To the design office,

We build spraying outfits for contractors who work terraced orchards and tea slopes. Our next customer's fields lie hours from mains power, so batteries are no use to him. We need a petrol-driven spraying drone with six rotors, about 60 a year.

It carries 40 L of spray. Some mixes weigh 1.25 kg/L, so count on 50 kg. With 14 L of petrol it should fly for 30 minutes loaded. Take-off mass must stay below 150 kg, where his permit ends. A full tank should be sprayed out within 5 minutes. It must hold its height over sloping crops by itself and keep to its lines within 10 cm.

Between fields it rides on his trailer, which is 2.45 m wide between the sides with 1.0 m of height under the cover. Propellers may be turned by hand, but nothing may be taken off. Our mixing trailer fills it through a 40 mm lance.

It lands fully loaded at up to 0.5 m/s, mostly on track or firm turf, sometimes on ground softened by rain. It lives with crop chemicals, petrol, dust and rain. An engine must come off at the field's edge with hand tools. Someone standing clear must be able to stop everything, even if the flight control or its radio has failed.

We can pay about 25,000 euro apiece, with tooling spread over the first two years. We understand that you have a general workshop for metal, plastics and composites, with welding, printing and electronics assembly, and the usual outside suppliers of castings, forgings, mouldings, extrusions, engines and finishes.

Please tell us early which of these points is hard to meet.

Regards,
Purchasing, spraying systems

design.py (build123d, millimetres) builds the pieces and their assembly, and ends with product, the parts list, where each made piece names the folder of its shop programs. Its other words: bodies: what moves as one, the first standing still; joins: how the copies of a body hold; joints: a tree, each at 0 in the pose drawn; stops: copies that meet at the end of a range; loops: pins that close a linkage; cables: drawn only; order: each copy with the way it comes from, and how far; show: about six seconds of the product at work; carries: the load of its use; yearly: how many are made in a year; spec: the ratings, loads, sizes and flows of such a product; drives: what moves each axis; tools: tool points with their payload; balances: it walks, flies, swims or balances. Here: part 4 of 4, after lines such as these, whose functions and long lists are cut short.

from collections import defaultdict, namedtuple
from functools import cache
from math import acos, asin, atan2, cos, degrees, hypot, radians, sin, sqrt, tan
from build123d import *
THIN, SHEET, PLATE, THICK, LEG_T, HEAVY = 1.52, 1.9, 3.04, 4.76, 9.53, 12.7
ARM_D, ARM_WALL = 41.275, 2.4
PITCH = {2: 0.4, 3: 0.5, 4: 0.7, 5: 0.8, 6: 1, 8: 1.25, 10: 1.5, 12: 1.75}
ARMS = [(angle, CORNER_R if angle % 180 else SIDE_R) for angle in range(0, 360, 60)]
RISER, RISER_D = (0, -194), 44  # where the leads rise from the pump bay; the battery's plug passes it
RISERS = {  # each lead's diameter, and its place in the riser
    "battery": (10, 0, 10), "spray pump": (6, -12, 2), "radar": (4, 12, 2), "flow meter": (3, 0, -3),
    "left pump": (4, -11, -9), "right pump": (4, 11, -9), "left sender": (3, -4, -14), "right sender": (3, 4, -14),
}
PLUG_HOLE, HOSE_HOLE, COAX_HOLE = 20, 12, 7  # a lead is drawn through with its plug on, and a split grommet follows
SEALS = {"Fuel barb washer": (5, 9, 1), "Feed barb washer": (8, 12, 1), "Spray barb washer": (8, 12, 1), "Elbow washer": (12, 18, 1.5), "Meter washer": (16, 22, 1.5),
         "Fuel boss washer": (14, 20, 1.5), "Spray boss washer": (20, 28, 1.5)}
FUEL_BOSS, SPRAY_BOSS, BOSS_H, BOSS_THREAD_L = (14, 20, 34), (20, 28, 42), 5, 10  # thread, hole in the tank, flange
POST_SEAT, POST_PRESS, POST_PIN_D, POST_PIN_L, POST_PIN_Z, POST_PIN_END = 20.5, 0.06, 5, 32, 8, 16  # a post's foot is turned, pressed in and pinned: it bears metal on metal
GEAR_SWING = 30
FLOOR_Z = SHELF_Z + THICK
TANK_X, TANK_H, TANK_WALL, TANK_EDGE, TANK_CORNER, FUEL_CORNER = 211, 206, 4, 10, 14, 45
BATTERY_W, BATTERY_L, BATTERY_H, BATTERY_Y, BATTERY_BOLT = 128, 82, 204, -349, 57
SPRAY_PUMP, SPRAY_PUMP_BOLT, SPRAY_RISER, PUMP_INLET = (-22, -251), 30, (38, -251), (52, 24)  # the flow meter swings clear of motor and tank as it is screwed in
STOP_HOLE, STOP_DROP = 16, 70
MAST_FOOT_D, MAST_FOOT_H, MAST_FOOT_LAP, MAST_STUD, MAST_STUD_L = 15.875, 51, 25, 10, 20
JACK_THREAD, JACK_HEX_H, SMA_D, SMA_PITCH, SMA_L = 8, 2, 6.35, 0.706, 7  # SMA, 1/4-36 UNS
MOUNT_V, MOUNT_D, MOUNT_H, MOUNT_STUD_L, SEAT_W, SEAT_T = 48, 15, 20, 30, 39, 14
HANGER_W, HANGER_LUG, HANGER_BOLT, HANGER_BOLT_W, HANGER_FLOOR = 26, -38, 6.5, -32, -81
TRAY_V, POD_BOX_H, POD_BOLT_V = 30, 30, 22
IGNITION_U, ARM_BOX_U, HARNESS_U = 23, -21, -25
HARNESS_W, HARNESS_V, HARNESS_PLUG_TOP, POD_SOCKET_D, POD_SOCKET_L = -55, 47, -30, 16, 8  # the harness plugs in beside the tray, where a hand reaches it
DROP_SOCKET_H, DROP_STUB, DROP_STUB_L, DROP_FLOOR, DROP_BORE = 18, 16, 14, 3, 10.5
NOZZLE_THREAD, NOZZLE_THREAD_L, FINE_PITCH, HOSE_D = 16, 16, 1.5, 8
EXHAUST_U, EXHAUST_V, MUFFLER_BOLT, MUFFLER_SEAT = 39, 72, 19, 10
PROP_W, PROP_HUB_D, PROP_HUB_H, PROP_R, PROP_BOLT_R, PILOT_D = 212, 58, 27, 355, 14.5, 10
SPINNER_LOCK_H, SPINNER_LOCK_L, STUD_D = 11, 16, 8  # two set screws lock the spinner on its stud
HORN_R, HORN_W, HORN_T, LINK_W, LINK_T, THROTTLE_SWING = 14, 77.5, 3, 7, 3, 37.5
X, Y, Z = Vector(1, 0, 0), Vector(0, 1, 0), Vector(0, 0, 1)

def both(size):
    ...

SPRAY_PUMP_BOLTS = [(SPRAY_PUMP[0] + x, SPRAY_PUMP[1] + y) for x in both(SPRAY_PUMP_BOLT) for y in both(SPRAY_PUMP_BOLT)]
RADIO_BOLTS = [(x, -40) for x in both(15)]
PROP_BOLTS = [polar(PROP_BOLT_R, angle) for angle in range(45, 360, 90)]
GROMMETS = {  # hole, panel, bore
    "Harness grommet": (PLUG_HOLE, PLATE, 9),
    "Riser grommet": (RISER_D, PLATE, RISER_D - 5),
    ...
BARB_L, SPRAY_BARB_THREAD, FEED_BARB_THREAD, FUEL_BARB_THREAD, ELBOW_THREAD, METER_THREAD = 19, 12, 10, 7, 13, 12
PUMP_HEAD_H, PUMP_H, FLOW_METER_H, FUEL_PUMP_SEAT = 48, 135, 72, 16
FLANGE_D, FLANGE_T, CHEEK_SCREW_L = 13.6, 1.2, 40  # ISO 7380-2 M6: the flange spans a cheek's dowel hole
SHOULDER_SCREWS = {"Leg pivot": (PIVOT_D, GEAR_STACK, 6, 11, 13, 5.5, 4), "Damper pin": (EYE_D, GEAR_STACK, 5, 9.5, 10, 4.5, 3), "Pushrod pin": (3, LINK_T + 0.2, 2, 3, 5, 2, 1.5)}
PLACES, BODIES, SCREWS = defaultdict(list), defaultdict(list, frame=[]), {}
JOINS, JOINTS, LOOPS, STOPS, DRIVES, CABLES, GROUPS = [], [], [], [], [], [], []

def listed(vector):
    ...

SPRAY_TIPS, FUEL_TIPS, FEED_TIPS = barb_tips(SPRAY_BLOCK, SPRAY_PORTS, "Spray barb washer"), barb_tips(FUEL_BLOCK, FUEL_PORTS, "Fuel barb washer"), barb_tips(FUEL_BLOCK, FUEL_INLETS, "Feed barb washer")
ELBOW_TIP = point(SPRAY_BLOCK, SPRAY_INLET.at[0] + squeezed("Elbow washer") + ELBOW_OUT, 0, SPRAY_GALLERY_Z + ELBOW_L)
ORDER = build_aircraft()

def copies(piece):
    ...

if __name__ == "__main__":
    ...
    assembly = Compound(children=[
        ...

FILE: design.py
        *copies("Pan pillar"),  # Pan pillar
        *copies("Lower root clamp"),  # Lower root clamp
        *copies("Button screw M5x12"),  # Button screw M5x12
        *copies("Side arm"),  # Side arm
        *copies("Corner arm"),  # Corner arm
        *copies("Arm grommet"),  # Arm grommet
        *copies("Upper root clamp"),  # Upper root clamp
        *copies("Top plate"),  # Top plate
        *copies("Deck seal"),  # Deck seal
        *copies("Riser seal"),  # Riser seal
        *copies("Harness grommet"),  # Harness grommet
        *copies("Lead grommet"),  # Lead grommet
        *copies("Stop grommet"),  # Stop grommet
        *copies("Deck grommet"),  # Deck grommet
        *copies("Cover pillar"),  # Cover pillar
        *copies("Board pillar"),  # Board pillar
        *copies("Button screw M4x10"),  # Button screw M4x10
        *copies("Cap screw M5x40"),  # Cap screw M5x40
        *copies("Hub pan"),  # Hub pan
        *copies("Pan grommet"),  # Pan grommet
        *copies("Bundle grommet"),  # Bundle grommet
        *copies("Arm clamp"),  # Arm clamp
        *copies("Cap screw M4x20"),  # Cap screw M4x20
        *copies("Brace collar"),  # Brace collar
        *copies("Button screw M4x6"),  # Button screw M4x6
        *copies("Corner node"),  # Corner node
        *copies("Upper cross tube"),  # Upper cross tube
        *copies("Tube end"),  # Tube end
        *copies("Button screw M6x20"),  # Button screw M6x20
        *copies("Strut"),  # Strut
        *copies("Brace"),  # Brace
        *copies("Brace end"),  # Brace end
        *copies("Cap screw M6x20"),  # Cap screw M6x20
        *copies("Spacer"),  # Spacer
        *copies("Box lid"),  # Box lid
        *copies("Cap screw M4x30"),  # Cap screw M4x30
        *copies("Radio"),  # Radio
        *copies("Radio box"),  # Radio box
        *copies("Insert"),  # Insert
        *copies("Foam pad"),  # Foam pad
        *copies("Kill receiver"),  # Kill receiver
        *copies("Stop button"),  # Stop button
        *copies("Panel nut"),  # Panel nut
        *copies("Box gasket"),  # Box gasket
        *copies("Mast beam"),  # Mast beam
        *copies("Coax grommet"),  # Coax grommet
        *copies("Mast foot"),  # Mast foot
        *copies("Mast"),  # Mast
        *copies("Mast head"),  # Mast head
        *copies("Antenna jack"),  # Antenna jack
        *copies("Antenna"),  # Antenna
        *copies("Thin nut M10"),  # Thin nut M10
        *copies("Engine clamp"),  # Engine clamp
        *copies("Cap screw M5x25"),  # Cap screw M5x25
        *copies("Arm end plug"),  # Arm end plug
        *copies("Tray"),  # Tray
        *copies("Hose grommet"),  # Hose grommet
        *copies("Ignition"),  # Ignition
        *copies("Button screw M3x8"),  # Button screw M3x8
        *copies("Arm controller"),  # Arm controller
        *copies("Hanger"),  # Hanger
        *copies("Drop socket"),  # Drop socket
        *copies("Thin nut M16"),  # Thin nut M16
        *copies("Hose bush"),  # Hose bush
        *copies("Upper drop tube"),  # Upper drop tube
        *copies("Drop clamp"),  # Drop clamp
        *copies("Lower drop tube"),  # Lower drop tube
        *copies("Nozzle body"),  # Nozzle body
        *copies("Nozzle cap"),  # Nozzle cap
        *copies("Harness plug"),  # Harness plug
        *copies("Rubber mount"),  # Rubber mount
        *copies("Crankcase"),  # Crankcase
        *copies("Crankshaft"),  # Crankshaft
        *copies("Starter gear"),  # Starter gear
        *copies("Reed block"),  # Reed block
        *copies("Carburettor"),  # Carburettor
        *copies("Starter"),  # Starter
        *copies("Throttle"),  # Throttle
        *copies("Main bearing"),  # Main bearing
        *copies("Cylinder"),  # Cylinder
        *copies("Spark plug"),  # Spark plug
        *copies("Piston"),  # Piston
        *copies("Connecting rod"),  # Connecting rod
        *copies("Servo plate"),  # Servo plate
        *copies("Servo case"),  # Servo case
        *copies("Servo horn"),  # Servo horn
        *copies("Button screw M3x6"),  # Button screw M3x6
        *copies("Pushrod"),  # Pushrod
        *copies("Pushrod pin"),  # Pushrod pin
        *copies("Cap screw M5x12"),  # Cap screw M5x12
        *copies("Cap screw M5x16"),  # Cap screw M5x16
        *copies("Starter lead plug"),  # Starter lead plug
        *copies("Choke plug"),  # Choke plug
        *copies("Servo plug"),  # Servo plug
        *copies("Hall plug"),  # Hall plug
        *copies("Muffler"),  # Muffler
        *copies("Cap screw M5x20"),  # Cap screw M5x20
        *copies("Anticlockwise propeller"),  # Anticlockwise propeller
        *copies("Prop washer"),  # Prop washer
        *copies("Spinner"),  # Spinner
        *copies("Set screw"),  # Set screw
        *copies("Clockwise propeller"),  # Clockwise propeller
        *copies("Autopilot"),  # Autopilot
        *copies("RTK receiver"),  # RTK receiver
        *copies("Power board"),  # Power board
        *copies("Starter plug"),  # Starter plug
        *copies("Arm plug"),  # Arm plug
        *copies("Battery plug"),  # Battery plug
        *copies("Pump plug"),  # Pump plug
        *copies("Fuel plug"),  # Fuel plug
        *copies("Signal plug"),  # Signal plug
        *copies("Meter plug"),  # Meter plug
        *copies("Autopilot plug"),  # Autopilot plug
        *copies("Radio plug"),  # Radio plug
        *copies("Stop plug"),  # Stop plug
        *copies("Top cover"),  # Top cover
        *copies("Battery"),  # Battery
    ])


# ================================================================ product
BLACK, GREY, BRIGHT = "#2b2b2b anodised aluminium", "#474745 anodised aluminium", "#d8d6d2 aluminium"
AL, AL_BEND, AL_STRONG = "aluminium 6061-T6", "aluminium 5052-H32", "aluminium 7075-T6"
# Engines 2, 4 and 6 are bought timed to run clockwise; all six stand under one name
ENGINE = "two-stroke twin petrol engine 120 cc 8 kW, with carburettor, 24 V 12 W choke solenoid, Hall sensor and 24 V 280 W starter"
# The strut's gas acts on its whole sealed piston (123 mm2), not on the rod: 50 bar give 610 N, and 134 bar at full stroke 1,640 N, with 74 MPa in the tube's wall.
# A leg's leverage grows from 1.6 to 4.6 as it folds, so it bears 355 to 385 N all the way, against 319 N at take-off mass; on ground, at the shoes' friction of 0.25, it starts to fold at 760 N.
DAMPER = "air-oil shock strut 15/6 with a sealed 12.5 mm piston, stroke 40, nitrogen at 50 bar, 610 N rising to 1640 N, with end stops"
SERVO = "digital servo 40 x 20, 7.4 V, 2 N m"
NOZZLE = "PA6 nozzle body with swivelling 8 mm push-in inlet, diaphragm check valve and bayonet cap, fan tip 1.7 L/min at 3 bar"


def made(material, finish, *pieces):
    return {piece: {"folder": piece.lower().replace(" ", "_"), "material": material, "finish": finish} for piece in pieces}


def bought(name, material, finish, grams, *threads):
    return {"bought": name, "material": material, "finish": finish, "grams": grams, **({"threads": list(threads)} if threads else {})}


def thread(male, d, a, b, pitch=None):
    return {"male": male, "d": d, "pitch": pitch or PITCH[d], "from": list(a), "to": list(b)}


def upright(male, d, z0, z1, places=((0, 0),), pitch=None):
    return [thread(male, d, (*p, z0), (*p, z1), pitch) for p in places]


def shoulder_screw(kind, grams):
    d, length, size, reach, *_ = SHOULDER_SCREWS[kind]
    return bought(f"shoulder screw {d} x {length:g}, M{size}, class 12.9", "alloy steel 42CrMo4", "zinc steel", grams, *upright(True, size, -length, -length - reach))


POD_BOX_THREADS = upright(False, 3, 0, -8, [(0, v) for v in both(POD_BOLT_V)])
HORN_THREAD = upright(False, 2, HORN_W, HORN_W + HORN_T, [(HORN_R, 0)])
STUD_W = PROP_W + PROP_HUB_H + PLATE
PIECES = {
    **made(AL, BLACK, "Upper cross tube", "Strut", "Brace", "Upper drop tube", "Lower drop tube", "Side arm", "Corner arm", "Mast head", "Top plate", "Bottom plate", "Upper root clamp", "Lower root clamp"),
    **made(AL, BLACK, "Cover pillar", "Pan pillar", "Board pillar", "Spacer", "Box lid", "Engine clamp", "Servo plate", "Drop socket", "Drop clamp", "Skid collar", "Shelf", "Fuel manifold"),
    **made(AL, GREY, "Corner node", "Brace collar", "Tube end", "Brace end", "Arm clamp"),
    **made(AL_STRONG, BLACK, "Right hand post", "Left hand post", "Lower cross tube", "Rail", "Cheek spacer", "Mast", "Mast beam", "Mast foot"),
    **made(AL_STRONG, GREY, "Leg", "Cheek", "Lower corner", "Skid"),
    **made(AL_BEND, BLACK, "Hanger", "Tray", "Tank strap"),
    **made(AL_BEND, GREY, "Skid tip"),
    **made(AL, BRIGHT, "Spinner", "Prop washer"),
    **made("ABS", "#2a2a29 paint", "Top cover", "Hub pan"),
    **made("HDPE", "#272726 plastic", "Spray tank", "Fuel tank", "Left fuel tank"),
    **made("HDPE", "#272726 plastic", "Skid shoe"),  # UHMW-PE
    **made("PP", "dark grey plastic", "Spray manifold"),
    **made("rubber EPDM", "black rubber", "Box gasket"),
    **made("ASA", "#272726 plastic", "Radio box"),
    **made("phenolic laminate", "black plastic", "Pushrod"),
    **made("phosphor bronze", "bronze", "Leg bush"),
    **made("FR4", "green plastic", "Power board"),
    "Crankcase": bought(ENGINE, "aluminium A356", BRIGHT, 660),
    "Cylinder": bought(ENGINE, "aluminium A356", "#a9a7a3 aluminium", 330, *[thread(False, 5, (EXHAUST_U, y, EXHAUST_V), (EXHAUST_U - 13, y, EXHAUST_V)) for y in both(MUFFLER_BOLT)]),
    "Crankshaft": bought(ENGINE, "alloy steel 42CrMo4", BRIGHT, 720, *upright(False, 5, PROP_W, PROP_W - 12, PROP_BOLTS), *upright(True, STUD_D, STUD_W + 2, STUD_W + 14.5)),
    "Connecting rod": bought(ENGINE, "case-hardening steel 16MnCr5", "steel", 30),
    "Piston": bought(ENGINE, "aluminium A356", "aluminium", 65),
    "Main bearing": bought(ENGINE, "bearing steel 100Cr6", "steel", 26),
    "Spark plug": bought(ENGINE, "steel C45", "chrome", 15),
    "Reed block": bought(ENGINE, "PA6-GF30", "dark grey plastic", 50),
    "Carburettor": bought(ENGINE, "aluminium A380", BRIGHT, 170),
    "Throttle": bought(ENGINE, "brass C360", "steel", 10, *HORN_THREAD),
    "Starter": bought(ENGINE, "steel DC01", "#a9a7a3 aluminium", 380),
    "Starter gear": bought(ENGINE, AL_STRONG, "blackened steel", 110),
    "Muffler": bought("can muffler for a 120 cc twin, 38 mm", AL, BRIGHT, 100),
    "Anticlockwise propeller": bought("carbon propeller 28 x 11 wide, anticlockwise", "carbon fibre", "#2b2b2b plastic", 280),
    "Clockwise propeller": bought("carbon propeller 28 x 11 wide, clockwise", "carbon fibre", "#2b2b2b plastic", 280),

    "Rubber mount": bought("fail-safe silicone bobbin mount 15 x 20, 200 N along and 120 N across, M5 stud and thread", "silicone", "black rubber", 14, *upright(True, 5, 0, -MOUNT_STUD_L), *upright(False, 5, MOUNT_H, MOUNT_H - 10)),
    "Servo case": bought(SERVO, AL, "dark grey plastic", 60),
    "Servo horn": bought(SERVO, AL, "aluminium", 8, *HORN_THREAD),
    "Ignition": bought("twin capacitor-discharge ignition module, 7.4 V 1 A, with a sealed socket for the Hall sensor", "ABS", "black plastic", 140, *POD_BOX_THREADS),
    "Arm controller": bought("potted CAN engine controller 24 V, with 7.4 V regulators for servo (5 A) and ignition (2 A), a 1 A choke driver, and a 60 A soft-start starter driver limited to 30 A; sealed sockets for starter, choke and servo", "ABS", "black plastic", 100, *POD_BOX_THREADS,
                             thread(True, POD_SOCKET_D, *[(HARNESS_U - ARM_BOX_U, TRAY_V + v, HARNESS_W - HANGER_LUG + THIN) for v in (1, POD_SOCKET_L)], 1)),
    "Harness plug": bought("keyed right-angle plug IP67 with a screw ring M16 x 1, 2 ways of 30 A and 6 of 5 A", "PA6", "black plastic", 18, *upright(False, POD_SOCKET_D, 1, POD_SOCKET_L, pitch=1)),
    **{piece: bought(f"sealed push-on plug IP67 for an engine lead, {ways} ways, {amps} A a pin", "PA6", "black plastic", grams)
       for piece, ways, amps, grams in (("Starter lead plug", 2, 30, 10), ("Choke plug", 2, 5, 4), ("Servo plug", 3, 5, 4), ("Hall plug", 4, 5, 4))},
    "Nozzle body": bought(NOZZLE, "PA6", "#2b2b2b plastic", 60, *upright(True, NOZZLE_THREAD, 0, NOZZLE_THREAD_L, pitch=FINE_PITCH)),
    "Nozzle cap": bought(NOZZLE, "PA6", "#0f6b28 plastic", 14),
    "Damper": bought(DAMPER, "steel C45", "black paint", 95),
    "Damper rod": bought(DAMPER, "steel C45", "chrome", 30),
    "Tip plug": bought("ribbed tube plug 25.4", "TPE", "dark grey rubber", 3),
    "Post plug": bought("ribbed tube plug 20.6", "TPE", "black rubber", 2),
    "Arm end plug": bought("ribbed cup plug for tube 41.3, with a 5 mm hole", "TPE", "black rubber", 5),
    **{piece: bought(f"{'split ' * (hole == PLUG_HOLE)}grommet for a hole of {hole} and a panel of {panel:.1f}, bore {bore}", "rubber NBR", "black rubber", 1) for piece, (hole, panel, bore) in GROMMETS.items()},
    "Arm grommet": bought(f"split grommet for a hole of {PLUG_HOLE} and a wall of {ARM_WALL}, bore 9", "rubber NBR", "black rubber", 1),
    "Riser seal": bought(f"split cable entry seal for a hole of {RISER_D}, {len(RISERS)} leads", "rubber NBR", "black rubber", 9),
    "Deck seal": bought("self-adhesive NBR sponge edge seal 6 x 10", "foam", "black rubber", 25),
    "Spray barb": bought("hose barb 6 mm, M8", "stainless steel 316", "stainless steel", 7, *upright(True, 8, 0, -SPRAY_BARB_THREAD)),
    "Feed barb": bought("hose barb 5 mm, M8", "brass C360", "brass", 7, *upright(True, 8, 0, -FEED_BARB_THREAD)),
    "Fuel barb": bought("hose barb 3 mm, M5", "brass C360", "brass", 3, *upright(True, 5, 0, -FUEL_BARB_THREAD)),
    "Elbow": bought("swivel hose elbow 10 mm, M12", "PP", "black plastic", 12, *upright(True, 12, 0, -ELBOW_THREAD)),
    **{piece: bought("sealing washer {} x {} x {}".format(*size), "rubber FKM", "black rubber", 0.3) for piece, size in SEALS.items()},
    "Spray outlet": bought("spin-weld tank boss M20 x 1.5", "HDPE", "black plastic", 6, *upright(False, SPRAY_BOSS[0], BOSS_H, -TANK_WALL, pitch=FINE_PITCH)),
    "Fuel outlet": bought("spin-weld tank boss M14 x 1.5", "HDPE", "black plastic", 4, *upright(False, FUEL_BOSS[0], BOSS_H, -TANK_WALL, pitch=FINE_PITCH)),
    "Suction strainer": bought("screw-in suction strainer M20 x 1.5, 50 mesh in a bowl, with a swivel elbow 12 mm", "PP", "black plastic", 25, *upright(True, SPRAY_BOSS[0], 0, -BOSS_THREAD_L, pitch=FINE_PITCH)),
    "Drain plug": bought("drain plug M20 x 1.5", "PP", "black plastic", 7, *upright(True, SPRAY_BOSS[0], 0, -BOSS_THREAD_L, pitch=FINE_PITCH)),
    "Fuel cock": bought("fuel cock M14 x 1.5 with finger filter and swivel barb 5 mm", AL, "aluminium", 25, *upright(True, FUEL_BOSS[0], 0, -BOSS_THREAD_L, pitch=FINE_PITCH)),
    "Level sender": bought("capacitive petrol level sender 5 V 20 mA, 200 long, M14 x 1.5", AL, BLACK, 35, *upright(True, FUEL_BOSS[0], 0, -BOSS_THREAD_L, pitch=FINE_PITCH)),
    "Spray filler": bought("spin-weld filler neck 50 mm with vented cap", "HDPE", "#272726 plastic", 70),
    "Fuel filler": bought("spin-weld filler neck 32 mm with vented flush cap", "HDPE", "#272726 plastic", 20),
    "Spray pump": bought("diaphragm pump 24 V 150 W, 10 L/min at 4 bar, with bypass valve and brass M4 inserts", "PP", "dark grey plastic", 1100, *upright(False, 16, PUMP_HEAD_H, PUMP_HEAD_H - 12, [(SPRAY_RISER[0] - SPRAY_PUMP[0], 0)], 1.5),
                         *upright(False, 4, 0, 10, [(x - SPRAY_PUMP[0], y - SPRAY_PUMP[1]) for x, y in SPRAY_PUMP_BOLTS])),
    "Flow meter": bought("turbine flow meter 5 V, 1 to 15 L/min", "PP", "black plastic", 45, *upright(True, 16, 0, -METER_THREAD, pitch=1.5)),
    "Fuel pump": bought("sealed brushless petrol pump 24 V 12 W, 1 L/min, with a 0.3 bar bypass and a non-return valve", AL, "dark grey paint", 90),
    "Battery": bought("lithium battery pack 6S 22.2 V 30 Ah in a hard case with M5 inserts, with switch, 60 A fuse, protection board and thermistor", "PC", "#2a2a29 plastic", 3900, *upright(False, 5, 0, 10, [(x, 0) for x in both(BATTERY_BOLT)])),
    "Radar": bought("24 GHz terrain and obstacle radar 24 V 4 W, 0.2 to 10 m", "ASA", "#4a4a48 plastic", 280),
    "Antenna": bought("helical RTK antenna with SMA plug", "ASA", "#2b2b2b plastic", 20, *upright(False, SMA_D, JACK_HEX_H + 0.5, JACK_HEX_H + SMA_L + 1, pitch=SMA_PITCH)),
    "Antenna jack": bought("SMA panel jack, M8 body, on a 3 mm pigtail with a 4 mm MMCX plug", "brass C360", "brass", 5, *upright(True, 8, 0, -JACK_THREAD), *upright(True, SMA_D, JACK_HEX_H, JACK_HEX_H + SMA_L, pitch=SMA_PITCH)),
    "Foam pad": bought("self-adhesive damping pad 68 x 44 x 4", "foam", "grey rubber", 3),
    "Strap pad": bought("self-adhesive foam strip 25 x 3", "foam", "black rubber", 4),
    "Autopilot": bought("flight controller 5 V 3 W, with two supply inputs, two CAN ports, inertial unit, barometer and compass", AL, "#b03020 paint", 120),
    "RTK receiver": bought("two-antenna RTK receiver 5 V 2 W", AL, "dark grey paint", 70),
    "Radio": bought("control and telemetry radio 5 V 3 W, with inner antenna", "ABS", "dark grey plastic", 130, *upright(False, 4, 0, -9, [(x, 0) for x, _ in RADIO_BOLTS])),
    "Kill receiver": bought("remote stop receiver 24 V 1 W, 868 MHz, with inner antenna, a latching 2 A contact and its own hand transmitter", "ABS", "dark grey plastic", 45),
    "Stop button": bought("latching emergency stop switch 16 mm, IP65, 24 V 3 A", "PC", "red plastic", 25, *upright(True, STOP_HOLE, 0, -14, pitch=1)),
    "Panel nut": bought("panel nut M16 x 1", "brass C360", "chrome", 4, *upright(False, STOP_HOLE, 0, 3, pitch=1)),
    "Battery plug": bought("XT90 connector, 90 A", "PA6", "yellow plastic", 14),
    "Starter plug": bought("XT60 connector, 30 A, 60 A peak", "PA6", "yellow plastic", 7),
    "Pump plug": bought("XT30 connector, 15 A", "PA6", "yellow plastic", 2),
    **{piece: bought(f"latching Micro-Fit 3.0 connector, {ways} ways, 5 A a pin", "PA6", "black plastic", 3)
       for piece, ways in (("Meter plug", 3), ("Signal plug", 4), ("Fuel plug", 5), ("Arm plug", 6), ("Radio plug", 8), ("Autopilot plug", 18), ("Stop plug", "4 in-line"))},
    "Flanged button screw": bought(f"flanged button head screw M6 x {CHEEK_SCREW_L}, ISO 7380-2, A2-70", "stainless steel 304", "stainless steel", 9, *upright(True, 6, 0, -CHEEK_SCREW_L)),
    "Leg pivot": shoulder_screw("Leg pivot", 14),
    "Damper pin": shoulder_screw("Damper pin", 8),
    "Pushrod pin": shoulder_screw("Pushrod pin", 0.5),
    "Spring pin": bought("ISO 8752 spring pin 4 x 24", "stainless steel 304", "stainless steel", 1.5),
    "Post pin": bought(f"ISO 8752 spring pin {POST_PIN_D} x {POST_PIN_L}", "stainless steel 304", "stainless steel", 3),
    "Insert": {"bought": "INSERT M4x6"},
    "Lock nut M5": {"bought": "ISO7040 M5", "finish": "stainless steel"},
    "Thin nut M10": {"bought": "ISO4035 M10", "finish": "stainless steel"},
    "Set screw": {"bought": f"ISO4026 M4x{SPINNER_LOCK_L}", "finish": "stainless steel"},
    "Thin nut M16": {"bought": "ISO4035 M16x1.5", "finish": "stainless steel"},
    **{piece: {"bought": f"{'ISO4762' if kind == 'Cap' else 'ISO7380'} M{size}x{length}", "finish": "stainless steel"} for piece, (kind, size, length) in SCREWS.items()},
}
PIECES["Drop socket"]["threads"] = upright(True, DROP_STUB, 2.5, DROP_STUB_L, pitch=FINE_PITCH)
PIECES["Lower drop tube"]["threads"] = upright(False, NOZZLE_THREAD, 0, NOZZLE_THREAD_L + 3, pitch=FINE_PITCH)
PIECES["Mast foot"]["threads"] = upright(True, MAST_STUD, -2.5, -MAST_STUD_L)
ROTORS, SERVOS = [[f"{kind} {n}" for n in range(1, len(ARMS) + 1)] for kind in ("rotor", "servo")]


def flight(turns, throttle, gear, seconds):
    move = {**dict.fromkeys(ROTORS, 360 * turns), **dict.fromkeys(SERVOS, throttle), "left gear": gear, "right gear": gear}
    return {"move": move, "seconds": seconds, "steady": True}


product = {
    "name": "Gasoline spray hexacopter, 40 L",
    "yearly": 60,
    "pieces": PIECES,
    "bodies": dict(BODIES),
    "joins": JOINS,
    "joints": JOINTS,
    "stops": STOPS,
    "loops": LOOPS,
    "drives": DRIVES,
    "balances": True,
    "tools": [{"on": "Shelf-1", "at": [0, 0, FLOOR_Z], "payload_kg": 50}],
    "carries": [{"on": ["Shelf-1"], "newtons": 590}],  # 50 kg of spray and 10.4 kg of fuel
    # Rails, all from the 6S battery (22.2 V, 60 A fuse) through the XT90 and the power board's MAIN plane; 36 A while an engine starts, 17 A in flight. Each branch has a fuse of its own, no larger than its plug bears:
    #   START, 30 A an arm, by XT60 and harness: the starter, one at a time. Its driver holds the 45 A of a stalled starter to 30 A, and cranks only while the ignition is live.
    #   ARM, 4 A an arm, by the arm plug and harness: the arm controller, which makes 7.4 V for the throttle servo and drives the choke solenoid (0.5 A).
    #   RUN, 3.4 A, through relay K1: 1.5 A fuses to the six ignitions (0.4 A each, by harness and the controller's second regulator), and 2 A fuses to the two fuel pumps (0.5 A each, behind MOSFETs).
    #   SPRAY, 6.5 A, through a 10 A fuse, relay K2 and a MOSFET: the spray pump alone. The radar (0.2 A) has a 1 A fuse.
    #   5 V from two converters, each fused: A feeds the autopilot and its RTK receiver alone; B the autopilot's second input and, each through its own fuse, radio, flow meter and the two level senders.
    #   STOP, 1 A: K1 and K2 rest closed, as a magneto stays live, so no broken lead or blown fuse stops an engine in flight. The stop button or the kill receiver pulls both open, without the autopilot,
    #   and that cuts all ignitions, starters and pumps. Running engines are stopped from outside the rotors, by the receiver's own transmitter; the button locks them out for filling and service.
    #   Each Hall sensor reaches its ignition by a lead of its own. The arm controllers speak CAN to the autopilot, the radar on a second bus, the radio by a serial line.
    # Each fuel tank has its own cock, pump and non-return valve, so none drains into the other, and either pump can feed all six engines. The autopilot reads both senders, turns for home on low fuel, and stops a pump before its tank runs dry.
    # Hoses stand among the cables. Each is pushed over its barb and held by an ear clip, or pushed into a nozzle's collet, and free runs are tied to the frame; laps, clips and ties are left out
    "cables": CABLES,
    # Every screw and nut without a nylon insert goes in with medium thread locker, which isn't listed as a join
    "order": ORDER,
    "show": [flight(1, -THROTTLE_SWING, 0, 1.5), flight(5, THROTTLE_SWING, 0, 2), flight(8, 0, GEAR_SWING, 1.5), flight(9, -THROTTLE_SWING, 0, 1)],
    "spec": {
        "grams": 69600,  # an estimate, the most that it can weigh dry: 130 kg at take-off less 50 kg of payload and 10.4 kg of fuel
        "volts": 22.2,
        "run_hours": 0.5,
        "loads": [{"on": f"Crankcase-{n}", "newtons": 320, "way": [0, 0, 1]} for n in (1, 2)],  # full thrust on a side arm and on a corner arm
        "flows": [
            {"of": "water", "bar": 4, "in": listed(ELBOW_TIP - Z * 2), "out": listed(SPRAY_TIPS[0] - Z * 2), "bore": 4},
            {"of": "petrol", "bar": 0.3, "in": listed(FEED_TIPS[0] - X * 2), "out": listed(FUEL_TIPS[0] - Y * 2), "bore": 1.5},
        ],
    },
}
